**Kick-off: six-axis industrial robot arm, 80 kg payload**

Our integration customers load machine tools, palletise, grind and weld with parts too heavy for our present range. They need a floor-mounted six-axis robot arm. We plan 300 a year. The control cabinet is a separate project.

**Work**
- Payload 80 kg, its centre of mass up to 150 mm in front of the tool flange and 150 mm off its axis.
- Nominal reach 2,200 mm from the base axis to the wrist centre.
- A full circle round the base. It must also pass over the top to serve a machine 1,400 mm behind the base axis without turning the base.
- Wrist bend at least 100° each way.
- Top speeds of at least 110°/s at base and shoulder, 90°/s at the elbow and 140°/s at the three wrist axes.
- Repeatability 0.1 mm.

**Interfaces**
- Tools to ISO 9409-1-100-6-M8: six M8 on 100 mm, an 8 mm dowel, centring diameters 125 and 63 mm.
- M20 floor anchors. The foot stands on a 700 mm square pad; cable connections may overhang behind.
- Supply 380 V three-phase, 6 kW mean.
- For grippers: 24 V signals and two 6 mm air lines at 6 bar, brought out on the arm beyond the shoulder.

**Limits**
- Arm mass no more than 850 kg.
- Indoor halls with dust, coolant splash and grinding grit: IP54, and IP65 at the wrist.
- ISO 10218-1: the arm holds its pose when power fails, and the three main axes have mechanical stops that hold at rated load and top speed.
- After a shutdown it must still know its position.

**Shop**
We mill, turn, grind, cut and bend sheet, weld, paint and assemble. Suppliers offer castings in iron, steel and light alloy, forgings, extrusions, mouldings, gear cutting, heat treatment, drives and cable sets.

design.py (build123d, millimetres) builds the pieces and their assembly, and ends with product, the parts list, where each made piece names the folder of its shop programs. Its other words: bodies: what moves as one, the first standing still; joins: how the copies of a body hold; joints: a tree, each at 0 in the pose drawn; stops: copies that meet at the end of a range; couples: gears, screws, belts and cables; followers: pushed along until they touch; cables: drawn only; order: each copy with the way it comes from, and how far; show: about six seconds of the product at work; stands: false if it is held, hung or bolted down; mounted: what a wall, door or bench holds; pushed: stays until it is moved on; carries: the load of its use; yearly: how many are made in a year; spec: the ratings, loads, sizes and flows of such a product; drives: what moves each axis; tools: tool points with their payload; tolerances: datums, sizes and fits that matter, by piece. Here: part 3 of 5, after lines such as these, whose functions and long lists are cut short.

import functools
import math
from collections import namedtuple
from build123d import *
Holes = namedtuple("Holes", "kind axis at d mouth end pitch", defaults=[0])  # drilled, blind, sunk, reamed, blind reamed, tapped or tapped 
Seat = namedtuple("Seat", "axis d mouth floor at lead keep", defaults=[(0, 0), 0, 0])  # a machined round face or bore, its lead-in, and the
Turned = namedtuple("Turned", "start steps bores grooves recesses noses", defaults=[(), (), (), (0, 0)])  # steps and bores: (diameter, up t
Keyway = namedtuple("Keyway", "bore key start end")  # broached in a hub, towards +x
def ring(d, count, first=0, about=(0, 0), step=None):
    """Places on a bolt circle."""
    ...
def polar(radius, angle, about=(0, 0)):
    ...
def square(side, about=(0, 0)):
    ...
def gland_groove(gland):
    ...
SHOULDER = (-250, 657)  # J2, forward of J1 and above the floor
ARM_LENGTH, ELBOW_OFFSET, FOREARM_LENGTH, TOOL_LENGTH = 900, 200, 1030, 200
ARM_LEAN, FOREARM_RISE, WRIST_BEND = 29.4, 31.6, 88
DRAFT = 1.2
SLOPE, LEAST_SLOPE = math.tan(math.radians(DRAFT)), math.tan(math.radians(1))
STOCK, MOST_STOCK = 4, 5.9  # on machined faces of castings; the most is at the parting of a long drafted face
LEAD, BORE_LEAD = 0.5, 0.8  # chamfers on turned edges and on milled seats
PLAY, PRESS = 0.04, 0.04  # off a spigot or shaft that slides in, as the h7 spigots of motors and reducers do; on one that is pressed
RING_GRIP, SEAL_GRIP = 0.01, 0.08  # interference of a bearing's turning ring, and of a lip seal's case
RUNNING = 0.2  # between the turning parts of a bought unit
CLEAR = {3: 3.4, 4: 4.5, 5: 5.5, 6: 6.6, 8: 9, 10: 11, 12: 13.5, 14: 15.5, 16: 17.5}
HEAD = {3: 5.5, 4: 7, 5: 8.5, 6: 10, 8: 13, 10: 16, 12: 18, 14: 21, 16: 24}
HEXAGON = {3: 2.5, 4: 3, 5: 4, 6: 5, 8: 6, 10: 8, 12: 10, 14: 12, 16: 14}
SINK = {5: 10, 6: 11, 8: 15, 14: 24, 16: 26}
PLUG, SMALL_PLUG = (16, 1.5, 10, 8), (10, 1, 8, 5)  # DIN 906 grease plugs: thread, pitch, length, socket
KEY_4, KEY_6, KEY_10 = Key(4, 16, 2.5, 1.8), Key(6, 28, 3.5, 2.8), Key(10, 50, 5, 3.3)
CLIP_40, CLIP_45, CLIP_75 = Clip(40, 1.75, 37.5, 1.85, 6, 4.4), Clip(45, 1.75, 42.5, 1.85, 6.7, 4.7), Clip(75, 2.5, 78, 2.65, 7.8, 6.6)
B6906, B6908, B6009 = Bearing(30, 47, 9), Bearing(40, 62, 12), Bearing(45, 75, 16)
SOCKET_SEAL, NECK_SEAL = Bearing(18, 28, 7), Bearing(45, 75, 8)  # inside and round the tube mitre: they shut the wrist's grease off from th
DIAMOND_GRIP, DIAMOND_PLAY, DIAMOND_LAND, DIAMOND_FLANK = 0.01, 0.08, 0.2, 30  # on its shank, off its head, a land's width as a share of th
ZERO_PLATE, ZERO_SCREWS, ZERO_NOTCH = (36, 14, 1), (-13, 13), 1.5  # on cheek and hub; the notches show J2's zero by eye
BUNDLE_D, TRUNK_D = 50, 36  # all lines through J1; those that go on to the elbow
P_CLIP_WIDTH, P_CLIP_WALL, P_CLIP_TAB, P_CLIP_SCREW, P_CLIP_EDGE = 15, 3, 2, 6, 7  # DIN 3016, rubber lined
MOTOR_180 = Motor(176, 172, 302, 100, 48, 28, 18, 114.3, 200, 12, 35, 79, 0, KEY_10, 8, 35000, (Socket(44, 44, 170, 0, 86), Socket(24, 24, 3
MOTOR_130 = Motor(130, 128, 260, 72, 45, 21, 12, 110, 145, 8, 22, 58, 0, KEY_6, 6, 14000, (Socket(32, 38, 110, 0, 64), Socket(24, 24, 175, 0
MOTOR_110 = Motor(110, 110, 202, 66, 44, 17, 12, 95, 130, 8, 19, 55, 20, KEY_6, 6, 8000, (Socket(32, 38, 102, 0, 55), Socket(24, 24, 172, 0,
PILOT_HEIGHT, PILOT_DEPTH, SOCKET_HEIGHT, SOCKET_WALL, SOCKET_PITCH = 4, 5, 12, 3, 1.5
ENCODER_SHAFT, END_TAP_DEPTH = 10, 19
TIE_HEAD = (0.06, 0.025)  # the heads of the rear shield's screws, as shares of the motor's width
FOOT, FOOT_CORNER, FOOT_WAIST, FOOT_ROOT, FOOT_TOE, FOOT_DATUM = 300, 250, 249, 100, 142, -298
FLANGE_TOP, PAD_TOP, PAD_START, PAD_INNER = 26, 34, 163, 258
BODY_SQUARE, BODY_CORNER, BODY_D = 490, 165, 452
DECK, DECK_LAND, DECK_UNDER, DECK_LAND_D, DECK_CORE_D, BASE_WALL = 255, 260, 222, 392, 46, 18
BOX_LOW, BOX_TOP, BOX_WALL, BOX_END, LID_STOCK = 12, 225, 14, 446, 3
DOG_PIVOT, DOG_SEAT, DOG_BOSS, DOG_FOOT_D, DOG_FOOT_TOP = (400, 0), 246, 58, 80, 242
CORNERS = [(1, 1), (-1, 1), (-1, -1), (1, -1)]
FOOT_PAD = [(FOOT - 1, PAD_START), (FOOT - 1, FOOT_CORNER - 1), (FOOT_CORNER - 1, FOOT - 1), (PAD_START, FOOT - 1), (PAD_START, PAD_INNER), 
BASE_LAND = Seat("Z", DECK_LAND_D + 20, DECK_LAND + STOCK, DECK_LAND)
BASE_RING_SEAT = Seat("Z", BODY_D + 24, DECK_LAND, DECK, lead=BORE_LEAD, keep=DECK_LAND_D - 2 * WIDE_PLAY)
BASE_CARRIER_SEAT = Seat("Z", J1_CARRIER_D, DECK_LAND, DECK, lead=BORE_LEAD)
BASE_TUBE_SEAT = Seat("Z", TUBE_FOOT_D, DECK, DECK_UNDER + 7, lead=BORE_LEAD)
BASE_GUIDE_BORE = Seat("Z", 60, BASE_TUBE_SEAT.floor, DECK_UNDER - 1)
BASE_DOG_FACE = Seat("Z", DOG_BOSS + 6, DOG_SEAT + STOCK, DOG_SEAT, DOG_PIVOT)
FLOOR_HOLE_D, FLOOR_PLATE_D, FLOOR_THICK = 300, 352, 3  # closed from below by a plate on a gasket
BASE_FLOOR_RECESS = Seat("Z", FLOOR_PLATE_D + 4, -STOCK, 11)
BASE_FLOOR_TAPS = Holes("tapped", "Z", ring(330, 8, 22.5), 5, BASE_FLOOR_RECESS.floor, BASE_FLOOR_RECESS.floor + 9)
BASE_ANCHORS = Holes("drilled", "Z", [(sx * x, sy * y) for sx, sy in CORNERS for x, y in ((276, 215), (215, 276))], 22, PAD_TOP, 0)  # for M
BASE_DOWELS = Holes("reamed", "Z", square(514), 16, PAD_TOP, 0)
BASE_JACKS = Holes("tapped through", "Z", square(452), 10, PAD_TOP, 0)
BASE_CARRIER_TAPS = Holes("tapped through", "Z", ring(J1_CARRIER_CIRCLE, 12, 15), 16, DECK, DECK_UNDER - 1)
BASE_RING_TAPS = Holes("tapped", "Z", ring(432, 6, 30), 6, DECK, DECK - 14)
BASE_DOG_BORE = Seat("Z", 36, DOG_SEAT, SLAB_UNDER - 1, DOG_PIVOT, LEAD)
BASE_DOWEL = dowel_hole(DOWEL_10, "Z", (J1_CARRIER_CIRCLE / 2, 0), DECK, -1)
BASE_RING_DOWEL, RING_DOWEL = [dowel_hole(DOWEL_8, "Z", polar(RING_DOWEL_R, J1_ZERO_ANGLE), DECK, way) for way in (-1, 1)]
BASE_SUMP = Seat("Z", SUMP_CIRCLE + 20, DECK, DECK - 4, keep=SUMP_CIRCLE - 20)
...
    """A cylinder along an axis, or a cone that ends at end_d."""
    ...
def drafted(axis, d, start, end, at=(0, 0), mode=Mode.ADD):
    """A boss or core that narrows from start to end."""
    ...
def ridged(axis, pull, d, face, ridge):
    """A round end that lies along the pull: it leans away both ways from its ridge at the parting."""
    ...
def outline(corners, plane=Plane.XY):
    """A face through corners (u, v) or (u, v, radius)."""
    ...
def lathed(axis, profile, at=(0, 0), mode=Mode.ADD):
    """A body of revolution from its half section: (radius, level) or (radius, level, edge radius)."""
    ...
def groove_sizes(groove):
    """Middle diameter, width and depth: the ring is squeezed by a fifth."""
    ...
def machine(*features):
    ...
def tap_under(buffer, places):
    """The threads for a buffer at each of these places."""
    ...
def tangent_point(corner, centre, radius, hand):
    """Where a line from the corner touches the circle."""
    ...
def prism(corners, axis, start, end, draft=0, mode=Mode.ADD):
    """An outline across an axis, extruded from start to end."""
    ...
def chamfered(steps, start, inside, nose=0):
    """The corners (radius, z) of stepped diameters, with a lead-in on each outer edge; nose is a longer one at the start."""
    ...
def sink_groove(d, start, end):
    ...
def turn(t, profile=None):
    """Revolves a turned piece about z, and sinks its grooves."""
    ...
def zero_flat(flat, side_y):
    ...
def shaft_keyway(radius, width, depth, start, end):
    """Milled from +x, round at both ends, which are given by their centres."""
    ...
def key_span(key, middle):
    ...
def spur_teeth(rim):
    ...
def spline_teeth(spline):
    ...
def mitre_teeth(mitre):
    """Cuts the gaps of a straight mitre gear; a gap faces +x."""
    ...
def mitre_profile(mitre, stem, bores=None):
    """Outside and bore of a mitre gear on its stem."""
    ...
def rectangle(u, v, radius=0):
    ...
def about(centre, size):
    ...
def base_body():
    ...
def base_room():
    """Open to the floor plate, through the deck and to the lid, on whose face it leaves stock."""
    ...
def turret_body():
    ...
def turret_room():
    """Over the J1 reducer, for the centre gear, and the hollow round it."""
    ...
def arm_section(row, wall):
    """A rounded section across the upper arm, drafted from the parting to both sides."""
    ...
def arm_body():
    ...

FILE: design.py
@functools.cache
def arm_room():
    """The hollow from hub to hub, open at both hubs and at the hole in the inner side."""
    with BuildPart() as room:
        loft([arm_section(row, ARM_WALL) for row in ARM_ROWS])
        lathed("Y", SEAT_PAD, J3_HUB.at, Mode.SUBTRACT)
        for s in (1, -1):
            prism([(s * x, z) for x, z in FLANK_PAD], "Y", J2_HUB.face, HUB_OUTER + 30, mode=Mode.SUBTRACT)
        add([barrel("Y", hub.d - 10, hub.face, hub.floor + STOCK, hub.at, mode=Mode.PRIVATE) for hub in (J2_HUB, J3_HUB)], mode=Mode.SUBTRACT)
        for hub in (J2_HUB, J3_HUB):
            for end in (hub.floor + STOCK, HUB_OUTER + 30):
                drafted("Y", hub.pocket_d + 2, HUB_OUTER + STOCK, end, hub.at)
        for end in (LUG_FACE, ARM_PARTING - 10):
            drafted("Y", ARM_HOLE_D, J3_HUB.floor, end, ARM_HOLE_AT)
        for at in ARM_CLIP_TAPS.at + ARM_EARTH_TAP.at:
            barrel("Y", ARM_BOSS_D, ARM_BOSS_FACE, ARM_BOSS_FACE + 30, at, mode=Mode.SUBTRACT)
    return room.part

@functools.cache
def elbow_body():
    r, far = DRUM_D / 2, CASE_FAR + STOCK
    lean = LEAST_SLOPE * (far - CASE_NEAR)
    least = MOST_STOCK - lean
    corner = (-STOCK, CASE_BOTTOM - 3)
    touch = tangent_point(corner, J3_AT, r, 1)
    bearing = math.degrees(math.atan2(touch[1] - J3_AT[1], touch[0] - J3_AT[0]))
    with BuildPart() as body:
        prism([(CASE_NEAR, -CASE_SIDE, 4), (CASE_NEAR + 15, CASE_BOTTOM, 4), (far, CASE_BOTTOM - lean), (far, CASE_TOP + MOST_STOCK), (CASE_NEAR + 28, CASE_TOP + least + 0.4, 4), (CASE_NEAR, CASE_SIDE, 4)], "X", -20, CASE_LENGTH + 20)
        prism([(-least, CASE_NEAR), (-MOST_STOCK, far), (CASE_LENGTH + MOST_STOCK, far), (CASE_LENGTH + least, CASE_NEAR)], "Z", 2 * CASE_BOTTOM, 2 * CASE_TOP, mode=Mode.INTERSECT)
        lathed("Y", [(0, DRUM_FACE), (DRUM_FACE_D / 2, DRUM_FACE, 10), (r, DRUM_RIM, 14), (r + SLOPE * (far - DRUM_RIM), far), (0, far)], J3_AT)
        prism(rectangle(about(J3_AT[0], MOTOR_130.flange + 6), about(J3_AT[1], MOTOR_130.flange + 6), 14), "Y", DRUM_FACE, J3_MOTOR_FACE - 3, DRAFT)
        prism([(corner[0] + 9, corner[1]), polar(r - 9, bearing, J3_AT), J3_AT, (CASE_LENGTH - 9, CASE_BOTTOM + 8), (9, CASE_BOTTOM + 8)], "Y", far, DRUM_FACE + 12, DRAFT)
        with BuildPart():  # the rib along the web's front: deep under the gear case, it runs out on the drum
            inner_foot, inner_top = polar(r - WEB_RIB, bearing, J3_AT), (corner[0] + 1.25 * WEB_RIB + 4, corner[1] - 4)
            rib = [corner, touch, polar(r - 1, bearing + 9, J3_AT), polar(r - 2, bearing + 18, J3_AT), polar(r - WEB_RIB, bearing + 18, J3_AT), inner_foot,
                   (*inner_top, 12), (CASE_LENGTH - 30, CASE_BOTTOM - 5), (CASE_LENGTH - 30, CASE_BOTTOM + 8), (0, CASE_BOTTOM + 8)]
            prism(rib, "Y", far, WEB_RIB_TOP, DRAFT)
            prism([(WEB_RIB_TOP - 1, CASE_BOTTOM + 9), (WEB_RIB_TOP - 1, CASE_BOTTOM - 6), (WEB_RIB_FOOT, touch[1]), (DRUM_RIM + 10, touch[1] - 50), (WEB_RIB_TOP - 9, touch[1] - 50), (WEB_RIB_TOP - 9, CASE_BOTTOM + 9)],
                  "X", -20, J3_AT[0], mode=Mode.SUBTRACT)
    return body.part


@functools.cache
def gear_room():
    """Behind the J4 reducer, open to it and to the three motors."""
    with BuildPart() as room:
        prism(rectangle(CASE_ROOM[1], CASE_ROOM[2], 26), "X", *CASE_ROOM[0])
        prism(rectangle(STOP_PAD[0], STOP_PAD[2]), "Y", STOP_PAD[1], CASE_FAR, mode=Mode.SUBTRACT)
        barrel("X", J4_PILOT_D - 2 * STOCK, -45, CASE_ROOM[0][0] + 1)
        for at in WRIST_MOTORS.values():
            barrel("X", MOTOR_CORE_D, CASE_ROOM[0][1] - 20, CASE_LENGTH + 40, at)
    return room.part


@functools.cache
def drum_room():
    with BuildPart() as room:
        lathed("Y", [(0, DRUM_FLOOR), (J3_PILOT_D / 2 - STOCK - 1, DRUM_FLOOR, 3), (J3_PILOT_D / 2 - STOCK + 1, CASE_FAR + STOCK), (J3_PILOT_D / 2 - STOCK, CASE_FAR + 40), (0, CASE_FAR + 40)], J3_AT)
    return room.part


@functools.cache
def web_room():
    """Hollows the web from the flat side."""
    with BuildPart() as room:
        for end in (WEB_POCKET_FLOOR, CASE_FAR + 50):
            prism(WEB_POCKET, "Y", CASE_FAR + STOCK, end, DRAFT)
    return room.part


def tube_radius(x):
    return (TUBE_D[0] + (TUBE_D[1] - TUBE_D[0]) * (x - WRIST_FLANGE[2]) / (ROOT_START - WRIST_FLANGE[2])) / 2


@functools.cache
def forearm_body():
    front, back = WRIST_FLANGE[1], J4_OUTPUT
    with BuildPart() as body:
        lathed("X", [(0, front), (WRIST_FLANGE_D / 2, front), (WRIST_FLANGE_D / 2, WRIST_FLANGE[2], 2), (TUBE_D[0] / 2, WRIST_FLANGE[2] + 1, 4),
                     (TUBE_D[1] / 2, ROOT_START - 1, 8), (ROOT_D / 2, ROOT_START, 3), (ROOT_D / 2, back), (0, back)])
        ridged("X", "Z", WRIST_FLANGE_D, front, front - STOCK)
        ridged("X", "Z", ROOT_D, back, back + STOCK)
        for x in CLAMP_BOSSES:
            r, top = tube_radius(x), tube_radius(x) + CLAMP_BOSS_RISE
            lathed("Z", [(0, r - 6), (CLAMP_BOSS_FOOT / 2, r - 6), (CLAMP_BOSS_D / 2 + 1, r + 3, 8), (CLAMP_BOSS_D / 2, top, 2), (0, top)], (x, 0))
    return body.part


@functools.cache
def forearm_room():
    front, back = WRIST_FLANGE[1] - 50, J4_OUTPUT + 50
    with BuildPart() as room:
        barrel("X", 2 * (tube_radius(front) - TUBE_WALL), front, back, end_d=2 * (tube_radius(back) - TUBE_WALL) - 4)
    return room.part


@functools.cache
def housing_body():
    neck, flange, end = NECK_D / 2, WRIST_FLANGE_D / 2, WRIST_FLANGE[1] + WRIST_SPIGOT[1]
    with BuildPart() as body:
        lathed("Y", [(0, -neck - 0.5), (NOSE_D / 2, -neck - 0.5, 4), (NOSE_D / 2, NOSE_CONE[0], 4), (neck, NOSE_CONE[1], 4), (neck, DISC_CONE[0], 10),
                     (DISC_D / 2, DISC_CONE[1], 4), (DISC_D / 2, HOUSING_FAR), (0, HOUSING_FAR)])
        lathed("X", [(0, 0), (neck - 1, 0), (neck, WRIST_FLANGE[0]), (flange, WRIST_FLANGE[0]), (flange, end), (0, end)])
        ridged("Y", "Z", NOSE_D - 9, -neck + 2, -neck - 2)
        ridged("X", "Z", WRIST_FLANGE_D, WRIST_FLANGE[0], WRIST_FLANGE[0] - STOCK)
        ridged("Y", "Z", DISC_D, HOUSING_FAR, HOUSING_FAR + STOCK)
        ridged("X", "Z", WRIST_FLANGE_D, end, end + STOCK)
    return body.part


@functools.cache
def housing_room():
    r = MITRE_ROOM_D / 2 - 3
    with BuildPart() as room:
        lathed("Y", [(0, -27), (r, -27, 4), (r, HOUSING_FAR + 35), (0, HOUSING_FAR + 35)])
        barrel("X", 2 * r - 2, 0, WRIST_FLANGE[1] + 45)
    return room.part


def cover_outline(y):
    """The side cover's outline, which the near cheek shares."""
    with BuildSketch(side(y)) as sketch:
        with BuildLine():
            CenterArc((0, 0), COVER_R, 180, 180)
            for s in (1, -1):
                flank = Line((s * COVER_R, 0), (s * COVER_R, COVER_STRAIGHT))
                shoulder = TangentArc(flank @ 1, (s * COVER_END_HALF, COVER_END - SLOPE * COVER_END_HALF), tangent=(0, 1))
                Line(shoulder @ 1, (0, COVER_END))
        make_face()
        fillet(sketch.vertices().group_by(Axis.Y)[-2], 6)
    return sketch.sketch.face()


@functools.cache
def tilt_body():
    """Parted at x = 0; the cheeks' faces lean away from there."""
    shell, far = SHELL_D / 2, FAR_CHEEK_D / 2
    lean = SLOPE * (far + 1)

    def roof(inner, outer):
        way = way_of(inner, outer)
        return [(s * (far + 1), y) for s, y in ((-1, inner + way * lean), (0, inner), (1, inner + way * lean), (1, outer), (0, outer + way * lean), (-1, outer))]

    with BuildPart() as body:
        lathed("Z", [(0, SHELL_ENDS[0]), (SHELL_SHOULDER[0] / 2, SHELL_ENDS[0], 6), (shell, SHELL_SHOULDER[1], 12), (shell, SHELL_ENDS[1]), (0, SHELL_ENDS[1])])
        ridged("Z", "X", SHELL_SHOULDER[0] - 5, SHELL_ENDS[0] + 2, SHELL_ENDS[0] - 2)
        ridged("Z", "X", SHELL_D, SHELL_ENDS[1], SHELL_ENDS[1] + STOCK)
        with BuildPart():
            extrude(cover_outline(0), 2 * far, dir=(0, -1, 0))
            prism(roof(NEAR_CHEEK + 1, COVER_Y[1] - 2), "Z", -far, 2 * far, mode=Mode.INTERSECT)
        with BuildPart():
            barrel("Y", FAR_CHEEK_D, 0, 2 * far)
            prism([(-far + 7, 30), (far - 7, 30), (FAR_WEB_HALF, SHELL_SHOULDER[1] + 8), (-FAR_WEB_HALF, SHELL_SHOULDER[1] + 8)], "Y", 0, 2 * far)
            prism(roof(FAR_CHEEK[0] - 1, FAR_CHEEK[1] + 2), "Z", -2 * far, 2 * far, mode=Mode.INTERSECT)
        lathed("Y", [(0, NEAR_CHEEK - 4), (CROSS_HEAD_D / 2, NEAR_CHEEK - 4), (CROSS_HEAD_D / 2, CROSS_HEAD_CONE[0], 6), (CROSS_BOSS_D / 2, CROSS_HEAD_CONE[1], 6), (CROSS_BOSS_D / 2, 28, 16), (0, 30)], (0, CROSS_STATION))
    return body.part


@functools.cache
def pedestal_body():
    """Cast plate down; its origin is on the turret's seat."""
    plate = about(0, MOTOR_180.flange + 2)
    with BuildPart() as body:
        prism(rectangle(plate, plate, PEDESTAL_CORNER), "Z", PEDESTAL_HEIGHT + 3, PEDESTAL_HEIGHT - PEDESTAL_PLATE, DRAFT)
        drafted("Z", PEDESTAL_D + 3, PEDESTAL_HEIGHT - PEDESTAL_PLATE, PEDESTAL_FOOT - 3)
    return body.part


def bore_room(bore, start, end):
    """A plain round core that leaves stock in a bore."""
    with BuildPart() as room:
        barrel("Z", bore - 2 * STOCK, start - 30, end + 30)
    return room.part


# ================================================================ made pieces: base and J1
def make_base():
    with BuildPart() as base:
        add(base_body())
        add(base_room(), mode=Mode.SUBTRACT)
        split(bisect_by=Plane.XY)
        split(bisect_by=Plane.YZ.offset(FOOT_DATUM))
        split(bisect_by=Plane.YZ.offset(BOX_END), keep=Keep.BOTTOM)
        for sx, sy in CORNERS:
            prism([(sx * x, sy * y) for x, y in FOOT_PAD], "Z", PAD_TOP, PAD_TOP + STOCK, mode=Mode.SUBTRACT)
        machine(BASE_LAND, BASE_RING_SEAT, BASE_CARRIER_SEAT, BASE_TUBE_SEAT, BASE_GUIDE_BORE, BASE_DOG_FACE, BASE_DOG_BORE, BASE_FLOOR_RECESS, BASE_SUMP)
        prism(rectangle((0, FOOT), about(0, GUTTER[0])), "Z", 0, GUTTER[1], mode=Mode.SUBTRACT)
        machine(BASE_ANCHORS, BASE_DOWELS, BASE_JACKS, BASE_CARRIER_TAPS, BASE_RING_TAPS, BASE_LID_TAPS, BASE_FLOOR_TAPS, BASE_EARTH_TAP, BASE_DOWEL, BASE_RING_DOWEL)
        machine(*BASE_DRAIN_WAYS, BASE_DRAIN)
    return base.part


def make_seal_ring():
    with BuildPart() as seal_ring:
        barrel("Z", BODY_D + 2, DECK, RING_TOP)
        machine(RING_UPPER, RING_LOWER, RING_BORE, RING_SEAL_SEAT, RING_SINKS, RING_HOLES, RING_DOWEL, RING_ZERO)
    return seal_ring.part


def turned(t, *features):
    with BuildPart() as piece:
        turn(t)
        machine(*features)
    return piece.part


def make_cable_tube():
    return turned(CABLE_TUBE)


def make_cable_guide():
    return turned(CABLE_GUIDE)


def make_tube_liner():
    with BuildPart() as liner:
        lathed("Z", rectangle((BUNDLE_D / 2, BUNDLE_D / 2 + LINER_WALL), (GUIDE_TOP, LINER_TOP)))
    return liner.part


def make_cable_bung():
    """A knife slit from the rim to each hole lets it go round the finished harness; the slits are shut as it sits."""
    with BuildPart() as bung:
        drafted("Z", BUNG_D, 0, BUNG_THICK)
        for d, at in LANES:
            drafted("Z", BUNG_GRIP * d + SLOPE * BUNG_THICK, BUNG_THICK, 0, at, Mode.SUBTRACT)
    return bung.part


def clamp_flange():
    with BuildSketch() as flange:
        Circle(CLAMP_D / 2)
        split(bisect_by=side(CLAMP_FLAT), keep=Keep.BOTTOM)
    return flange.sketch


def jaw_outline():
    half = [(JAW_WIDTH / 2, -JAW_GAP / 2), (JAW_WIDTH / 2, JAW_CHAMFER - JAW_REACH), (JAW_WIDTH / 2 - JAW_CHAMFER, -JAW_REACH)]
    return outline(half + [(-x, y) for x, y in half[::-1]])


def make_harness_clamp():
    with BuildPart() as clamp:
        extrude(clamp_flange(), CLAMP_FLANGE)
        extrude(jaw_outline(), CLAMP_HEIGHT)
        machine(CLAMP_SOCKET, CLAMP_BORE, CLAMP_HOLES, JAW_TAPS)
    return clamp.part


def saddle_flat():
    with BuildSketch() as flat:
        add(outline(rectangle(about(0, JAW_WIDTH), (JAW_GAP / 2, JAW_REACH), 1)))
        Circle(CLAMP_SOCKET.d / 2, mode=Mode.SUBTRACT)
    return flat.sketch


def make_clamp_saddle():
    with BuildPart() as saddle:
        extrude(saddle_flat(), SADDLE_THICK)
        machine(SADDLE_HOLES)
    return saddle.part


def make_clamp_gasket():
    with BuildPart() as gasket:
        extrude(clamp_flange(), GASKET_THICK)
        machine(CLAMP_HOLES, Seat("Z", TURRET_TUBE_HOLE.d, GASKET_THICK, 0))
    return gasket.part


def floor_blank():
    with BuildSketch() as blank:
        Circle(FLOOR_PLATE_D / 2)
        with Locations(*BASE_FLOOR_TAPS.at):
            Circle(CLEAR[5] / 2, mode=Mode.SUBTRACT)
        with Locations(WEEP_AT):
            Circle(WEEP_D / 2, mode=Mode.SUBTRACT)
    return blank.sketch


def make_floor_plate():
    with BuildPart() as plate:
        extrude(floor_blank(), FLOOR_THICK)
    return plate.part


def make_floor_gasket():
    with BuildPart() as gasket:
        with BuildSketch():
            add(floor_blank())
            Circle(FLOOR_HOLE_D / 2, mode=Mode.SUBTRACT)
        extrude(amount=GASKET_THICK)
    return gasket.part


def make_stop_pin():
    return turned(STOP_PIN, STOP_PIN_TAP)


def make_dog_pivot():
    return turned(DOG_PIN)


def dog_outline():
    flank = [(0, DOG_BODY / 2), (-DOG_BODY_END, DOG_BODY / 2), (-DOG_BODY_END - DOG_TAPER, DOG_TONGUE / 2)]
    with BuildSketch() as sketch:
        Circle(DOG_HUB / 2)
        with Locations((-DOG_REACH / 2, 0)):
            SlotCenterToCenter(DOG_REACH, DOG_TONGUE)
        add(outline(flank + [(x, -y) for x, y in flank[::-1]]))
        fillet([v for v in sketch.vertices() if -DOG_REACH + 1 < v.X < 0 and abs(v.X + DOG_BODY_END) > 1], DOG_FILLET)
    return sketch.sketch


def make_stop_dog():
    with BuildPart() as dog:
        extrude(dog_outline(), DOG_HEIGHT)
        machine(DOG_SINK, DOG_BORE)
        tap_under(J1_BUFFER, DOG_SIDES)
    return dog.part


def buffer_holes(b):
    return Holes("sunk", "Z", b.taps.at, SINK[b.taps.d], b.size[2], b.floor), Holes("drilled", "Z", b.taps.at, CLEAR[b.taps.d], b.floor, 0)


def buffer_block(b):
    with BuildPart() as block:
        Box(*b.size, align=BOTTOM)
        machine(*buffer_holes(b))
    return block.part


def make_stop_buffer():
    return buffer_block(J1_BUFFER)


def make_arm_buffer():
    return buffer_block(J2_BUFFER)


def make_elbow_buffer():
    return buffer_block(J3_BUFFER)


def lid_flat():
    with BuildSketch() as flat:
        RectangleRounded(*LID_SIZE, 4)
        with Locations(*[(y, 0) for y in INLET_AT]):
            RectangleRounded(*INLET_CUTOUT, 2, mode=Mode.SUBTRACT)
        with Locations(BOARD_AT):
            RectangleRounded(*HATCH_OPENING, 4, mode=Mode.SUBTRACT)
    return flat.sketch


def make_base_lid():
    with BuildPart() as lid:
        extrude(lid_flat(), LID_THICK)
        machine(LID_HOLES, LID_INLET_TAPS, LID_HATCH_TAPS, LID_ANGLE_TAPS)
    return lid.part


def frame_gasket(size, opening, holes):
    with BuildPart() as gasket:
        with BuildSketch():
            RectangleRounded(*size, 4)
            RectangleRounded(*opening, 4, mode=Mode.SUBTRACT)
            with Locations(*holes.at):
                Circle(holes.d / 2, mode=Mode.SUBTRACT)
        extrude(amount=GASKET_THICK)
    return gasket.part


def make_lid_gasket():
    return frame_gasket(LID_SIZE, [size - 2 * BOX_WALL for size in LID_SIZE], LID_HOLES)


def hatch_flat():
    with BuildSketch() as flat:
        RectangleRounded(*HATCH_SIZE, 4)
    return flat.sketch


def make_battery_hatch():
    with BuildPart() as hatch:
        extrude(hatch_flat(), LID_THICK)
        machine(HATCH_HOLES, HATCH_BOARD_TAPS)
    return hatch.part


def make_hatch_gasket():
    return frame_gasket(HATCH_SIZE, HATCH_OPENING, HATCH_HOLES)


def make_battery_board():
    with BuildPart() as board:
        with BuildSketch():
            Rectangle(*BOARD_SIZE)
            with Locations(*BOARD_FIXINGS):
                Circle(1.6, mode=Mode.SUBTRACT)
            with Locations(*HOLDER_PEGS):
                Circle(1.3, mode=Mode.SUBTRACT)
        extrude(amount=BOARD_THICK)
    return board.part


def gear(t, rim, *features):
    """A turned blank with hobbed teeth."""
    with BuildPart() as piece:
        turn(t)
        machine(*features)
        spur_teeth(rim)
    return piece.part


def through_keyway(t, key):
    return Keyway(t.bores[0][0], key, t.start, t.steps[-1][1])


def make_j1_centre_gear():
    return gear(J1_GEAR, J1_GEAR_RIM, J1_GEAR_HOLES)


def make_j1_pinion():
    return gear(J1_PINION, J1_PINION_RIM, J1_PINION_KEYWAY)


# ================================================================ made pieces: turret and upper arm
def make_turret():
    with BuildPart() as turret:
        add(turret_body())
        add(turret_room(), mode=Mode.SUBTRACT)
        split(bisect_by=Plane.XY.offset(TURRET_LOW))
        prism(rectangle(about(SHOULDER[0], MOTOR_180.flange + 12), about(SHOULDER[1], MOTOR_180.flange + 12)), "Y", -STOCK, 0, mode=Mode.SUBTRACT)
        machine(TURRET_PILOT, TURRET_PEDESTAL_FACE, TURRET_PEDESTAL_BORE, TURRET_CLAMP_LAND, TURRET_TUBE_SEAL, TURRET_TUBE_HOLE, TURRET_PIN_BORE, *TURRET_SPOTS)
        machine(CHEEK_MOTOR_PILOT, CHEEK_SEAL_SEAT, CHEEK_SHAFT_HOLE, CHEEK_FLANGE_SEAT, CHEEK_PILOT)
        machine(TURRET_HOLES, TURRET_PEDESTAL_TAPS, TURRET_PORTS, TURRET_POST_TAPS, TURRET_EARTH_TAP, TURRET_CLAMP_TAPS, TURRET_EYE_TAP, TURRET_DOWEL, TURRET_PIN_TAP, TURRET_ZERO)
        machine(CHEEK_MOTOR_TAPS, CHEEK_CASE_TAPS, CHEEK_PORTS, CHEEK_DOWEL)
        zero_flat(CHEEK_FLAT, CHEEK_BACK + 1)
        tap_under(J2_BUFFER, ARM_BUFFERS)
    return turret.part


PEDESTAL_SPIGOT_CUT = Seat("Z", PEDESTAL_D + 10, PEDESTAL_FOOT, 0, lead=LEAD, keep=PEDESTAL_SPIGOT - PLAY)

def make_motor_pedestal():
    with BuildPart() as pedestal:
        add(pedestal_body())
        split(bisect_by=Plane.XY.offset(PEDESTAL_FOOT))
        split(bisect_by=Plane.XY.offset(PEDESTAL_HEIGHT), keep=Keep.BOTTOM)
        lathed("Z", [(0, PEDESTAL_FOOT), *chamfered(PEDESTAL_BORES, PEDESTAL_FOOT, True), (0, PEDESTAL_HEIGHT)], mode=Mode.SUBTRACT)
        machine(PEDESTAL_SPIGOT_CUT, PEDESTAL_HOLES, PEDESTAL_MOTOR_TAPS, PEDESTAL_PORT._replace(mouth=PEDESTAL_PORT.mouth - 1), PEDESTAL_PORT_WAY)
        sink_groove(*gland_groove(PEDESTAL_GLAND))
    return pedestal.part


def bent_angle(a):
    """Its foot runs towards +y from the upright, whose outer face takes the clip."""
    t = COVER_THICK
    with BuildPart() as angle:
        prism([(0, 0, 2 * t), (a.foot, 0), (a.foot, t), (t, t, t), (t, a.height), (0, a.height)], "X", *about(0, a.width))
        machine(Holes("drilled", "Y", [a.clip], CLEAR[P_CLIP_SCREW], 0, t), Holes("drilled", "Z", a.fixings, CLEAR[a.screw], 0, t))
    return angle.part


def make_harness_post():
    return bent_angle(POST_ANGLE)


def make_harness_bracket():
    return bent_angle(LID_ANGLE)


def make_zero_plate():
    length, width, thick = ZERO_PLATE
    with BuildPart() as plate:
        with BuildSketch():
            RectangleRounded(length, width, 2)
            with Locations((0, width / 2), (0, -width / 2)):
                RegularPolygon(ZERO_NOTCH, 4, mode=Mode.SUBTRACT)
            with Locations(*[(x, 0) for x in ZERO_SCREWS]):
                Circle(CLEAR[3] / 2, mode=Mode.SUBTRACT)
        extrude(amount=thick)
    return plate.part


HubFeatures = namedtuple("HubFeatures", "face carrier_seat cover_face screw_seat screws cover_taps ports access")  # a key reaches the motor's end screw through the last


def hub_features(hub):
    return HubFeatures(
        Seat("Y", hub.d + 4, hub.face - STOCK, hub.face, hub.at), Seat("Y", hub.carrier_d, hub.face, hub.output, hub.at, BORE_LEAD),
        Seat("Y", hub.d + 4, HUB_OUTER + 3 * STOCK, HUB_OUTER, hub.at),
        Seat("Y", hub.circle + HEAD[hub.screw] + 4, hub.floor + STOCK, hub.floor, hub.at, keep=hub.circle - HEAD[hub.screw] - 12),
        Holes("drilled", "Y", ring(hub.circle, 12, 15, hub.at), CLEAR[hub.screw], hub.floor, hub.output),
        Holes("tapped", "Y", ring(hub.cover_circle, 6, 0, hub.at), 5, HUB_OUTER, HUB_OUTER - 10),
        Holes("tapped through", "Y", ring(hub.ports, 2, 0, hub.at), SMALL_PLUG[0], hub.floor + STOCK, hub.output, SMALL_PLUG[1]),
        Holes("tapped through", "Y", [hub.at], PLUG[0], hub.floor + STOCK, hub.output, PLUG[1]))


def make_upper_arm():
    with BuildPart() as arm:
        add(arm_body())
        add(arm_room(), mode=Mode.SUBTRACT)
        split(bisect_by=Plane.XY.offset(ARM_DATUM))
        machine(*hub_features(J2_HUB), *hub_features(J3_HUB), LUG_HOLE, *ARM_DOWELS, ARM_CLIP_TAPS, ARM_EARTH_TAP, SHOULDER_ZERO, ARM_J3_ZERO)
        zero_flat(SHOULDER_FLAT, J2_HUB.face - 1)
    return arm.part


def hub_cover(hub):
    with BuildPart() as cover:
        with BuildSketch():
            Circle(hub.cover_d / 2)
            Circle(GROMMET_HOLE / 2, mode=Mode.SUBTRACT)
            with PolarLocations(hub.cover_circle / 2, 6):
                Circle(CLEAR[5] / 2, mode=Mode.SUBTRACT)
        extrude(amount=COVER_THICK)
    return cover.part


def make_shoulder_cover():
    return hub_cover(J2_HUB)


def make_elbow_cover():
    return hub_cover(J3_HUB)


# ================================================================ made pieces: elbow
def make_elbow_housing():
    with BuildPart() as elbow:
        add(elbow_body())
        add([gear_room(), drum_room(), web_room()], mode=Mode.SUBTRACT)
        split(bisect_by=Plane.YZ)
        split(bisect_by=side(CASE_FAR))
        split(bisect_by=Plane.XY.offset(CASE_TOP), keep=Keep.BOTTOM)
        motors = [(CASE_NEAR - 1, CASE_BOTTOM - 9), (REAR_FACE_LIMIT[0], CASE_BOTTOM - 9), REAR_FACE_LIMIT, (CASE_FAR + 1, REAR_FACE_LIMIT[1]), (CASE_FAR + 1, CASE_TOP + 1), (CASE_NEAR - 1, CASE_TOP + 1)]
        prism(motors, "X", CASE_LENGTH, CASE_LENGTH + 10, mode=Mode.SUBTRACT)
        prism(rectangle(about(J3_AT[0], MOTOR_130.flange + 10), about(J3_AT[1], MOTOR_130.flange + 10)), "Y", J3_MOTOR_FACE - STOCK, J3_MOTOR_FACE, mode=Mode.SUBTRACT)
        machine(ELBOW_J4_PILOT, ELBOW_BEARING_SEAT, ELBOW_BEARING_RELIEF, *ELBOW_MOTOR_PILOTS, *ELBOW_MOTOR_GROOVES)
        machine(DRUM_MOTOR_PILOT, DRUM_SEAL_SEAT, DRUM_SHAFT_HOLE, DRUM_FLANGE_SEAT, DRUM_PILOT)
        machine(ELBOW_MOTOR_TAPS, ELBOW_COLLAR_TAPS, ELBOW_PORT, ELBOW_DRAIN, ELBOW_TOP_TAPS, ELBOW_EARTH_TAP, DRUM_MOTOR_TAPS, DRUM_CASE_TAPS, DRUM_PORTS)
        machine(ELBOW_STOP_TAPS, *ELBOW_STOP_DOWELS, DRUM_DOWEL, ELBOW_DOWEL, DRUM_ZERO)
    return elbow.part


def stop_block_outline():
    """Two flanges and the web between them; its origin is on the J3 axis."""
    (start, inner), (outer, end) = J3_STOP_FLANGES
    edge, web = J3_STOP_WIDTH / 2, J3_STOP_WEB / 2
    half = [(start, edge, 1), (inner, edge, 1), (inner, web, J3_STOP_CORNER), (outer, web, J3_STOP_CORNER), (outer, edge, 1), (end, edge, 1)]
    return outline(half + [(u, -v, radius) for u, v, radius in half[::-1]])


def make_j3_stop_block():
    with BuildPart() as block:
        extrude(stop_block_outline(), J3_STOP_THICK)
        machine(J3_STOP_SINKS, J3_STOP_HOLES, J3_STOP_DOWELS)
        tap_under(J3_BUFFER, J3_STOP_SIDES)
    return block.part


def make_connector_bracket():
    """A channel with its feet turned in; the front wall is at -x."""
    (length, width, height), t = BRACKET_SIZE, BRACKET_THICK
    with BuildPart() as bracket:
        with BuildSketch(Plane.XZ):
            with Locations((0, height / 2)):
                RectangleRounded(length, height, 2 * t)
                RectangleRounded(length - 2 * t, height - 2 * t, t, mode=Mode.SUBTRACT)
            Rectangle(length - 2 * BRACKET_FOOT, 4 * t, mode=Mode.SUBTRACT)
        extrude(amount=width / 2, both=True)
        prism(rectangle(about(0, BRACKET_WINDOW[0]), about(height / 2, BRACKET_WINDOW[1]), 3), "X", 0, length, mode=Mode.SUBTRACT)
        machine(Holes("drilled", "Z", BRACKET_SCREWS, CLEAR[5], 0, t), Holes("drilled", "Z", BRACKET_SCREWS, BRACKET_ACCESS, height - t, height),
                Holes("drilled", "X", [(USER_SOCKET_AT, height / 2)], USER_SOCKET.shell + 0.5, -length, 0),
                Holes("drilled", "X", square(USER_SOCKET.spacing, (USER_SOCKET_AT, height / 2)), CLEAR[SOCKET_NUT[0]], -length, 0), Holes("drilled", "X", [(y, height / 2) for y in AIR_AT], AIR_UNION.thread + 0.5, -length, 0))
    return bracket.part


def make_motor_gear():
    return gear(MOTOR_GEAR, MOTOR_GEAR_RIM, through_keyway(MOTOR_GEAR, MOTOR_110.key))


def make_j4_pinion():
    return gear(J4_PINION, J4_PINION_RIM, through_keyway(J4_PINION, MOTOR_110.key))


def make_end_washer():
    return turned(END_WASHER)


def make_j4_centre_gear():
    return gear(J4_GEAR, J4_GEAR_RIM, J4_GEAR_HOLES)


def make_gear_spacer():
    return turned(GEAR_SPACER)


def make_tube_gear():
    return gear(TUBE_GEAR, TUBE_GEAR_RIM, through_keyway(TUBE_GEAR, KEY_4))


def make_shaft_gear():
    return gear(SHAFT_GEAR, SHAFT_GEAR_RIM, SHAFT_GEAR_SPLINE)


# ================================================================ made pieces: forearm
def make_root_collar():
    return turned(COLLAR, COLLAR_SINKS, COLLAR_HOLES, COLLAR_DOWEL, COLLAR_ZERO)


def make_forearm():
    with BuildPart() as forearm:
        add(forearm_body())
        add(forearm_room(), mode=Mode.SUBTRACT)
        split(bisect_by=Plane.YZ.offset(WRIST_FLANGE[1]))
        split(bisect_by=Plane.YZ.offset(J4_OUTPUT), keep=Keep.BOTTOM)
        machine(FOREARM_FRONT_SEAT, FOREARM_ROOT_SEAT, FOREARM_WRIST_TAPS, FOREARM_ROOT_TAPS, FOREARM_FRONT_DOWEL, FOREARM_ROOT_DOWEL, FOREARM_ZERO)
    return forearm.part


def make_tube_guide():
    return turned(TUBE_GUIDE)


def make_drive_tube():
    with BuildPart() as tube:
        turn(DRIVE_TUBE)
        for middle in TUBE_KEYS_AT:
            shaft_keyway(B6906.bore / 2, KEY_4.width, KEY_4.shaft_depth, *key_span(KEY_4, middle))
    return tube.part


def make_centre_shaft():
    with BuildPart() as shaft:
        turn(CENTRE_SHAFT)
        machine(HUB_SPLINE)
        spline_teeth(CENTRE_SPLINE)
    return shaft.part


# ================================================================ made pieces: wrist
HOUSING_END = WRIST_FLANGE[1] + WRIST_SPIGOT[1]
HOUSING_BORES = [(MITRE_ROOM_D, NECK_SHOULDER), (B6009.outside, NECK_SEAL_END + 2), (NECK_SEAL.outside + 2, HOUSING_END)]  # the seal passes the last freely
HOUSING_BORE_START = 20
HOUSING_SPIGOT_CUT = Seat("X", WRIST_FLANGE_D + 4, HOUSING_END, WRIST_FLANGE[1], lead=LEAD, keep=WRIST_SPIGOT[0] - 2 * PLAY)
HOUSING_SCREW_FACE = Seat("X", WRIST_FLANGE_D + 4, WRIST_FLANGE[0] - 6, WRIST_FLANGE[0], keep=NECK_D + 4)


def make_wrist_housing():
    with BuildPart() as housing:
        add(housing_body())
        add(housing_room(), mode=Mode.SUBTRACT)
        split(bisect_by=Plane.YZ.offset(HOUSING_END), keep=Keep.BOTTOM)
        barrel("Y", DISC_D + 4, HOUSING_FAR, HOUSING_FAR + 5, mode=Mode.SUBTRACT)
        lathed("X", [(0, HOUSING_BORE_START), (MITRE_ROOM_D / 2, HOUSING_BORE_START), *chamfered(HOUSING_BORES, HOUSING_BORE_START, True)[2:], (0, HOUSING_END)], mode=Mode.SUBTRACT)
        barrel("X", CLIP_75.groove, NECK_CLIP, NECK_CLIP + CLIP_75.slot, mode=Mode.SUBTRACT)
        machine(HOUSING_SPIGOT_CUT, HOUSING_SCREW_FACE, HOUSING_REDUCER_BORE, HOUSING_CARRIER_FACE, HOUSING_CARRIER_BORE)
        machine(HOUSING_REDUCER_TAPS, HOUSING_CARRIER_TAPS, HOUSING_HOLES, HOUSING_GROOVE, HOUSING_PORT, HOUSING_FLANGE_DOWEL, HOUSING_J5_DOWEL, HOUSING_ZERO)
    return housing.part


def gear_pocket(y, width=POCKET_WIDTH):
    with BuildSketch(side(y)) as pocket:
        with Locations((0, CROSS_STATION / 2)):
            SlotCenterToCenter(CROSS_STATION, width, rotation=90)
    return pocket.sketch.face()


TILT_J5_FACE = Seat("Y", FAR_CHEEK_D + 4, FAR_CHEEK[1] + 5, FAR_CHEEK[1])


def make_tilting_body():
    with BuildPart() as body:
        add(tilt_body())
        split(bisect_by=Plane.XY.offset(SHELL_ENDS[1]), keep=Keep.BOTTOM)
        split(bisect_by=side(COVER_Y[1]), keep=Keep.BOTTOM)
        extrude(gear_pocket(COVER_Y[1]), -COVER_Y[1] - POCKET_FLOOR, dir=(0, 1, 0), mode=Mode.SUBTRACT)
        lathed("Z", [(0, TILT_J6_FLOOR), (TILT_J6_BORES[0][0] / 2, TILT_J6_FLOOR), *chamfered(TILT_J6_BORES, TILT_J6_FLOOR, True)[2:], (0, SHELL_ENDS[1])], mode=Mode.SUBTRACT)
        machine(TILT_J5_FACE, TILT_J5_BORE, TILT_SUPPORT_BORE, TILT_CARRIER_FACE, TILT_CARRIER_BORE)
        machine(TILT_IDLER_HOLE, TILT_CARRIER_TAPS, TILT_COVER_TAPS, TILT_J5_TAPS, TILT_J6_TAPS, *TILT_PORT_WAYS, *TILT_PORTS)
        machine(TILT_POCKET_PORTS, TILT_J5_DOWEL, TILT_J6_DOWEL, TILT_J5_ZERO, TILT_J6_ZERO)
    return body.part


def make_wrist_cover():
    with BuildPart() as cover:
        extrude(cover_outline(COVER_Y[1]), COVER_Y[1] - COVER_Y[0], dir=(0, -1, 0))
        fillet(cover.faces().sort_by(Axis.Y)[0].edges(), COVER_EDGE)
        extrude(gear_pocket(COVER_Y[1], POCKET_WIDTH - 0.4), COVER_SPIGOT, dir=(0, 1, 0))
        middle, width, depth = groove_sizes(COVER_GROOVE)
        extrude(gear_pocket(COVER_Y[1], middle + width) - gear_pocket(COVER_Y[1], middle - width), depth, dir=(0, -1, 0), mode=Mode.SUBTRACT)
        machine(COVER_SINKS, COVER_HOLES)
    return cover.part


def make_grease_cover():
    return turned(GREASE_COVER, GREASE_COVER_SINKS, GREASE_COVER_HOLES, GREASE_COVER_PORT)


def make_tool_flange():
    return turned(TOOL_FLANGE, TOOL_TAPS, TOOL_DOWEL, TOOL_SINKS, TOOL_HOLES, *TOOL_ZEROS)

def make_mitre_shaft():
    with BuildPart() as shaft:
        turn(MITRE_SHAFT, mitre_profile(SMALL_MITRE, MITRE_SHAFT))
        mitre_teeth(SMALL_MITRE)
        spline_teeth(STEM_SPLINE)
    return shaft.part


def make_tube_mitre():
    """Its hub carries the mitre shaft's bearings and the socket's seal, and takes the drive tube and its key."""
    with BuildPart() as mitre:
        turn(TUBE_MITRE, mitre_profile(LARGE_MITRE, TUBE_MITRE, TUBE_MITRE_BORES))
        machine(TUBE_MITRE_KEYWAY)
        mitre_teeth(LARGE_MITRE)
    return mitre.part


def make_bend_mitre():
    with BuildPart() as mitre:
        turn(BEND_MITRE, mitre_profile(LARGE_MITRE, BEND_MITRE))
        mitre_teeth(LARGE_MITRE)
        spline_teeth(BEND_SPLINE)
    return mitre.part


def make_bearing_carrier():
    return turned(CARRIER, CARRIER_HOLES)


def make_side_gear():
    return gear(SIDE_GEAR, SIDE_RIM, HUB_SPLINE)


def make_idler_gear():
    return gear(IDLER_GEAR, IDLER_RIM)


def make_idler_pin():
    return turned(IDLER_PIN)


# ================================================================ bought units and standard parts
def hexagon_socket(across, face, depth):
    with BuildSketch(Plane.XY.offset(face)) as socket:
        RegularPolygon(across / 2, 6, major_radius=False)
    extrude(socket.sketch, -depth, mode=Mode.SUBTRACT)


def motor_inside(m):
    """The rotor with its magnet drum, and the brake and encoder on its tail; the flange's face is z = 0, and the shaft points to +z."""
    drum, tail = (-round(0.62 * m.length), -2 * m.plate), -m.length - m.cap_length + 10
    rotor = Turned(tail, [(ENCODER_SHAFT, -m.length), (m.shaft, drum[0]), (round(0.55 * m.body), drum[1]), (m.shaft + 6, m.collar), (m.shaft, m.shaft_length)])
    brake = Turned(-round(0.92 * m.length), [(round(0.7 * m.body), -round(0.7 * m.length))], [(m.shaft + RUNNING, -round(0.7 * m.length))])
    encoder = Turned(tail, [(round(0.7 * m.cap), -m.length - 6)], [(ENCODER_SHAFT + RUNNING, -m.length - 6)])
    return rotor, brake, encoder


def socket_place(s):
    return Rot(0, 0, s.turn) * Pos(s.foot, 0, -s.station) * Rot(0, 90, 0)


@functools.cache
def make_motor_stator(m):
    rotor, *on_tail = motor_inside(m)
    with BuildPart() as stator:
        with BuildSketch():
            RectangleRounded(m.flange, m.flange, m.flange / 12)
            with PolarLocations(m.circle / 2, 4, 45):
                Circle(CLEAR[m.screw] / 2, mode=Mode.SUBTRACT)
        extrude(amount=-m.plate)
        with BuildSketch(Plane.XY.offset(-m.plate)):
            Rectangle(m.body, m.body)
            with GridLocations(m.body, m.body, 2, 2):
                RectangleRounded(2 * m.notch, 2 * m.notch, m.notch / 3, mode=Mode.SUBTRACT)
        extrude(amount=m.plate - m.length)
        with BuildSketch(Plane.XY.offset(-m.length)) as cap:
            Rectangle(m.cap, m.cap)
            chamfer(cap.vertices(), m.cap / 14)
        extrude(amount=-m.cap_length)
        head_d, head_height = [round(share * m.body) for share in TIE_HEAD]
        with BuildSketch(Plane.XY.offset(-m.length)):
            with Locations(*square((m.cap + m.body) / 2 - m.notch)):
                Circle(head_d / 2)
                RegularPolygon(head_d / 4, 6, major_radius=False, mode=Mode.SUBTRACT)
        extrude(amount=-head_height)
        barrel("Z", m.pilot - PLAY, 0, PILOT_HEIGHT)
        for s in m.sockets:
            with Locations(socket_place(s)):
                Cylinder(s.d / 2 - SOCKET_WALL, SOCKET_HEIGHT, align=BOTTOM)
        starts = [rotor.start] + [end for _, end in rotor.steps]
        rooms = [Seat("Z", d + RUNNING, start - RUNNING, end + RUNNING) for (d, end), start in zip(rotor.steps, starts)]
        machine(*rooms, *[Seat("Z", t.steps[0][0], t.start, t.steps[0][1]) for t in on_tail])
    return stator.part


def motor_end_tap(m):
    return Holes("tapped", "Z", [(0, 0)], m.end_screw, m.shaft_length, m.shaft_length - END_TAP_DEPTH)


@functools.cache
def make_motor_rotor(m):
    """With the key that comes in its shaft."""
    with BuildPart() as rotor:
        turn(motor_inside(m)[0])
        with BuildSketch(Plane.YZ):
            with Locations((0, (m.collar or PINION_DROP) + 2 + m.key.length / 2)):
                SlotOverall(m.key.length, m.key.width, rotation=90)
        extrude(amount=m.shaft / 2 + m.key.hub_depth - 0.3)
        machine(motor_end_tap(m))
    return rotor.part


@functools.cache
def make_motor_brake(m):
    return turned(motor_inside(m)[1])


@functools.cache
def make_motor_encoder(m):
    return turned(motor_inside(m)[2])


def plug_neck(s):
    """The radius of an angled plug's back shell, and the height at which its cable leaves."""
    return 0.41 * s.d, 0.77 * s.height


@functools.cache
def make_plug(s):
    return turned(Turned(0, [(s.d, SOCKET_HEIGHT + 2), (2 * plug_neck(s)[0], s.height)], [(s.d - 2 * SOCKET_WALL, SOCKET_HEIGHT + 0.5), (0, s.height)]))


def raceway(b):
    return b.bore + 0.32 * (b.outside - b.bore)


@functools.cache
def make_inner_ring(b):
    with BuildPart() as race:
        lathed("Z", rectangle((b.bore / 2, raceway(b) / 2), (0, b.width)))
    return race.part


@functools.cache
def make_outer_ring(b):
    """With the balls and their shields."""
    with BuildPart() as race:
        lathed("Z", rectangle((raceway(b) / 2 + 0.3, b.outside / 2), (0, b.width)))
    return race.part


@functools.cache
def make_shaft_seal(b):
    """Its air side is z = 0; the lip touches the shaft."""
    r, room, w = b.bore / 2, (b.outside + SEAL_GRIP - b.bore) / 2, b.width
    rim = [(0.93, 0), (1, 0.1), (1, 0.9), (0.93, 1), (0.76, 1), (0.72, 0.95), (0.72, 0.28)]
    lip = [(0.3, 0.28), (0.25, 0.42), (0.36, 0.6), (0.36, 0.88), (0.3, 0.95), (0.23, 0.95), (0, 0.72), (0.205, 0.28), (0.22, 0)]
    with BuildPart() as seal:
        lathed("Z", [(r + a * room, h * w) for a, h in rim] + [(r + a * w, h * w) for a, h in lip])
    return seal.part


@functools.cache
def make_o_ring(groove):
    with BuildPart() as o_ring:
        Torus((groove.bore + groove.cord) / 2, groove.cord / 2)
    return o_ring.part


def make_cover_ring():
    """An O-ring as it lies in the wrist cover's groove."""
    middle, _, depth = groove_sizes(COVER_GROOVE)
    path = gear_pocket(COVER_GROOVE.face - depth + COVER_GROOVE.cord / 2, middle).outer_wire()
    with BuildPart() as o_ring:
        with BuildSketch(Plane(path @ 0, z_dir=path % 0)):
            Circle(COVER_GROOVE.cord / 2)
        sweep(path=path)
    return o_ring.part


@functools.cache
def make_key(key):
    """It lies on z = 0, along x."""
    with BuildPart() as piece:
        with BuildSketch():
            SlotOverall(key.length, key.width)
        extrude(amount=key.width)
    return piece.part


@functools.cache
def make_circlip(clip):
    """As it sits in its groove, on a shaft or in a bore; it thins towards its lugs."""
    r, way = clip.groove / 2, way_of(clip.groove, clip.d)
    gap, lug = clip.lug * (1 if way > 0 else 1.25), sorted((r, r + way * clip.lug))
    with BuildPart() as piece:
        with BuildSketch():
            Circle(lug[1])
            Rectangle(3 * gap, 2 * lug[1], align=(Align.CENTER, Align.MAX), mode=Mode.INTERSECT)
            Circle(lug[0], mode=Mode.SUBTRACT)
            with BuildSketch():
                rims = sorted(((r, 0), (r + way * 0.8 * clip.back, way * 0.2 * clip.back)), reverse=True)
                for (radius, off), mode in zip(rims, (Mode.ADD, Mode.SUBTRACT)):
                    with Locations((0, off)):
                        Circle(radius, mode=mode)
            Rectangle(gap, 2 * lug[1], align=(Align.CENTER, Align.MAX), mode=Mode.SUBTRACT)
            with Locations(*[(s * gap, -math.sqrt((sum(lug) / 2) ** 2 - gap**2)) for s in (1, -1)]):
                Circle(clip.lug / 5, mode=Mode.SUBTRACT)
        extrude(amount=clip.thick)
    return piece.part


@functools.cache
def make_cap_screw(d, length):
    with BuildPart() as screw:
        turn(Turned(-length, [(d, 0), (HEAD[d], d)]))
        hexagon_socket(HEXAGON[d], d, 0.55 * d)
    return screw.part


def make_eye_plug():
    (d, _, length, socket), (collar, height) = EYE_PLUG, EYE_PLUG_COLLAR
    with BuildPart() as piece:
        turn(Turned(-length, [(d, 0), (collar, height)]))
        hexagon_socket(socket, height, length / 2)
    return piece.part


@functools.cache
def make_dowel(dowel):
    return turned(Turned(0, [dowel]))


@functools.cache
def make_diamond_pin(dowel):
    """Its round shank is pressed in, and its head bears on two lands, at +y and -y."""
    (d, length), land = dowel, DIAMOND_LAND * dowel.d / 2
    edge = math.sqrt((d - DIAMOND_PLAY) ** 2 / 4 - land**2)
    flank = lambda y: land + (edge - abs(y)) * math.tan(math.radians(DIAMOND_FLANK))
    with BuildPart() as piece:
        turn(Turned(0, [(d + DIAMOND_GRIP, length / 2), (d - DIAMOND_PLAY, length)]))
        for s in (1, -1):
            prism([(s * d, 0), *[(s * flank(y), y) for y in (0.6 * d, 0, -0.6 * d)]], "Z", length / 2, length, mode=Mode.SUBTRACT)
    return piece.part


def loop_middle(d):
    """Of a P-clip round a bundle: from its screw, and above its seat."""
    return d / 2 + P_CLIP_WALL + P_CLIP_EDGE, d / 2 + P_CLIP_WALL


@functools.cache
def make_p_clip(d):
    """Its tabs lie on z = 0 round the screw, and the bundle runs along y."""
    with BuildPart() as clip:
        with BuildSketch(Plane.XZ):
            add(outline(rectangle((-P_CLIP_EDGE, loop_middle(d)[0]), (0, P_CLIP_TAB))))
            with Locations(loop_middle(d)):
                Circle(d / 2 + P_CLIP_WALL)
                Circle(d / 2, mode=Mode.SUBTRACT)
        extrude(amount=P_CLIP_WIDTH / 2, both=True)
        machine(Holes("drilled", "Z", [(0, 0)], PLAIN_WASHER.bore, 0, P_CLIP_TAB))
    return clip.part


@functools.cache
def make_headless(plug):
    """A grease plug or a set screw."""
    d, _, length, socket = plug
    with BuildPart() as piece:
        turn(Turned(-length, [(d, 0)]))
        hexagon_socket(socket, 0, length / 2)
    return piece.part


@functools.cache
def make_grommet():
    """The sheet lies from z = 0 to its thickness."""
    d, lip = GROMMET_LIP
    return turned(Turned(-lip, [(d, 0), (GROMMET_HOLE, COVER_THICK), (d, COVER_THICK + lip)], [(GROMMET_BORE, COVER_THICK + lip)]))


def inlet_flange():
    with BuildSketch() as flange:
        RectangleRounded(*INLET_FLANGE, 4)
        with GridLocations(*INLET_SCREWS, 2, 2):
            Circle(CLEAR[4] / 2, mode=Mode.SUBTRACT)
    return flange.sketch


def make_inlet_gasket():
    with BuildPart() as gasket:
        with BuildSketch():
            add(inlet_flange())
            RectangleRounded(*INLET_CUTOUT, 2, mode=Mode.SUBTRACT)
        extrude(amount=GASKET_THICK)
    return gasket.part


def make_inlet():
    """A bulkhead housing with its insert, which reaches through the panel."""
    with BuildPart() as inlet:
        extrude(inlet_flange(), INLET_FOOT)
        with BuildSketch():
            RectangleRounded(INLET_FLANGE[0], INLET_CUTOUT[1] + 8, 6)
        extrude(amount=INLET_HEIGHT)
        with BuildSketch(Plane.XY.offset(INLET_HEIGHT)):
            RectangleRounded(*INLET_CUTOUT, 3)
        extrude(amount=-12, mode=Mode.SUBTRACT)
        with BuildSketch():
            RectangleRounded(*INLET_INSERT[:2], 2)
        extrude(amount=-INLET_INSERT[2])
    return inlet.part


def make_ring_terminal_terminal():
    with BuildPart() as terminal:
        with BuildSketch():
            Circle(RING_TERMINAL_B / 2)
            with Locations((RING_TERMINAL_F / 2 - 0.1, 0)):
                Rectangle(RING_TERMINAL_F - 0.2, 0.85 * RING_TERMINAL_BARREL)  # the neck, which runs into the barrel
            Circle(RING_TERMINAL_HOLE / 2, mode=Mode.SUBTRACT)
        extrude(amount=RING_TERMINAL_T)
        with BuildSketch(Plane.YZ.offset(RING_TERMINAL_F - 0.8)):
            with Locations((0, RING_TERMINAL_BARREL / 2)):
                Circle(RING_TERMINAL_BARREL / 2)
                Circle(RING_TERMINAL_BARREL / 2 - RING_TERMINAL_T, mode=Mode.SUBTRACT)
        extrude(amount=RING_TERMINAL_BARRELL)
    return terminal.part


def make_ring_terminal_sleeve():
    with BuildPart() as sleeve:
        with BuildSketch(Plane.YZ.offset(RING_TERMINAL_F)):
            with Locations((0, RING_TERMINAL_BARREL / 2)):
                Circle(RING_TERMINAL_SLEEVE / 2)
                Circle(RING_TERMINAL_BARREL / 2 + 0.03, mode=Mode.SUBTRACT)
        extrude(amount=RING_TERMINAL_H)
        fillet(sleeve.edges().filter_by(GeomType.CIRCLE).group_by(Axis.X)[-1].sort_by(SortBy.RADIUS)[-1], 0.2)
    return sleeve.part


def make_spring_washer_washer():
    with BuildPart() as washer:
        Cylinder(SPRING_WASHER_OD / 2, SPRING_WASHER_S, align=(Align.CENTER, Align.CENTER, Align.MIN))
        Cylinder(SPRING_WASHER_OD / 2 - SPRING_WASHER_B, 3 * SPRING_WASHER_S, mode=Mode.SUBTRACT)
        with Locations(Location((SPRING_WASHER_OD / 2, 0, SPRING_WASHER_S / 2), (30, 0, 0))):  # the slanting split
            Box(SPRING_WASHER_OD / 2, 0.12 * SPRING_WASHER_B + 0.1, 4 * SPRING_WASHER_S, mode=Mode.SUBTRACT)
    return washer.part


@functools.cache
def make_flat_ring(b):
    """A washer, shim or bonded seal."""
    with BuildPart() as washer:
        lathed("Z", rectangle((b.bore / 2, b.outside / 2), (0, b.width)))
    return washer.part


@functools.cache
def make_sleeve(b):
    """A needle cup, with its running clearance."""
    return make_flat_ring(b._replace(bore=b.bore + PLAY))


@functools.cache
def make_standoff():
    with BuildPart() as standoff:
        with BuildSketch():
            RegularPolygon(HEAD[3] / 2, 6, major_radius=False)
        extrude(amount=BOARD_STAND)
        barrel("Z", 3, 0, -6)
        barrel("Z", 3, BOARD_STAND, BOARD_STAND - 6, mode=Mode.SUBTRACT)
    return standoff.part


def make_junction_box():
    """Where the two trunks of the harness fan out."""
    with BuildPart() as box:
        with BuildSketch():
            RectangleRounded(*JUNCTION_SIZE[:2], 5)
        extrude(amount=JUNCTION_SIZE[2])
        with BuildSketch():
            SlotCenterToCenter(JUNCTION_SCREWS, 14)
            with PolarLocations(JUNCTION_SCREWS / 2, 2):
                Circle(CLEAR[5] / 2, mode=Mode.SUBTRACT)
        extrude(amount=JUNCTION_EAR)
    return box.part


@functools.cache
def make_fitting(f):
    """Its collar lies on the panel at z = 0."""
    return turned(Turned(-f.length, [(f.thread, 0), (f.head, 3), (f.head - 4, f.height)], [(0, f.height / 2), (f.thread / 2, f.height)]))


def make_user_socket():
    """Its flange lies on the panel at z = 0."""
    s = USER_SOCKET
    with BuildPart() as socket:
        with BuildSketch():
            RectangleRounded(s.flange, s.flange, (s.flange - s.spacing) / 2)
            with GridLocations(s.spacing, s.spacing, 2, 2):
                Circle(CLEAR[SOCKET_NUT[0]] / 2, mode=Mode.SUBTRACT)
        extrude(amount=s.thick)
        add(turned(Turned(-s.length, [(s.shell, s.height / 2), (s.cap, s.height)])))
    return socket.part


@functools.cache
def make_nut(d, across, height):
    with BuildPart() as nut:
        with BuildSketch():
            RegularPolygon(across / 2, 6, major_radius=False)
            Circle(d / 2, mode=Mode.SUBTRACT)
        extrude(amount=height)
    return nut.part


def make_lock_nut(f):
    return make_nut(f.thread, f.nut, f.nut_height)


# ================================================================ where everything sits
def meshed(turn, rim, towards, mate):
    """The angle of a tooth on the mate, which lies towards that angle from a gear with a tooth at turn."""
    return towards + 180 + 180 / mate.teeth + (towards - turn) * rim.teeth / mate.teeth


def up(z):
    return Pos(0, 0, z)


def over(z):
    """Upside down, its origin at z."""
    return Pos(0, 0, z) * Rot(180, 0, 0)


def keyed(key, shaft, middle):
    return Pos(shaft / 2 - key.shaft_depth, 0, middle) * Rot(0, 90, 0)


def seated(groove):
    """An O-ring on its groove's floor."""
    return station(groove.axis, groove.face + groove.way * (groove_sizes(groove)[2] - groove.cord / 2), 1, groove.at)


def into(frame, taps, grip=0):
    """Screws or plugs in tapped holes, their heads grip clear of the mouths."""
    way = way_of(taps.mouth, taps.end)
    return [frame * station(taps.axis, taps.mouth - way * grip, -way, at) for at in taps.at]


def on_mouth(frame, holes, turn=0, clear=0):
    """Looking out of the first of these holes."""
    way = way_of(holes.end, holes.mouth)
    return frame * station(holes.axis, holes.mouth + way * clear, way, holes.at[0], turn)


WORLD = Location()
ARM = Pos(SHOULDER[0], 0, SHOULDER[1]) * Rot(0, ARM_LEAN, 0)
ELBOW = Pos((ARM * up(ARM_LENGTH)).position) * Rot(0, FOREARM_RISE, 0) * Pos(-J3_AT[0], 0, -J3_AT[1])
FOREARM = ELBOW * Pos(-CASE_STATION, 0, 0)
TILT = FOREARM * Rot(0, -90 - WRIST_BEND, 0)
LID = station("X", BOX_END + GASKET_GAP, 1, (0, LID_MIDDLE))
HATCH, INLETS = LID * Pos(*BOARD_AT, LID_THICK + GASKET_GAP), [LID * Pos(y, 0, LID_THICK + GASKET_GAP) for y in INLET_AT]
FLOOR = over(BASE_FLOOR_RECESS.floor - GASKET_GAP)
UNDER = up(-(GASKET_THICK + GASKET_GAP) / 2)  # a gasket under its plate
EARTH_TAPS = [(WORLD, BASE_EARTH_TAP), (WORLD, TURRET_EARTH_TAP), (ELBOW, ELBOW_EARTH_TAP), (ARM, ARM_EARTH_TAP)]
LUGS = [on_mouth(frame, tap, turn, PLAIN_WASHER.width) for (frame, tap), turn in zip(EARTH_TAPS, (90, 270, 90, 270))]
DOG = station("Z", DOG_SEAT, 1, DOG_PIVOT)
DOG_SIDES = [station("Y", way * DOG_BODY / 2, way, J1_BUFFER_AT) for way in (1, -1)]
J3_STOP_SIDES = [station("Y", way * J3_STOP_WEB / 2, way, J3_BUFFER_AT) for way in (1, -1)]
J3_STOP = ELBOW * station("Y", CASE_FAR, 1, J3_AT, J3_STOP_ANGLE)
STOP_BUFFERS, ELBOW_BUFFERS = [DOG * place for place in DOG_SIDES], [J3_STOP * place for place in J3_STOP_SIDES]
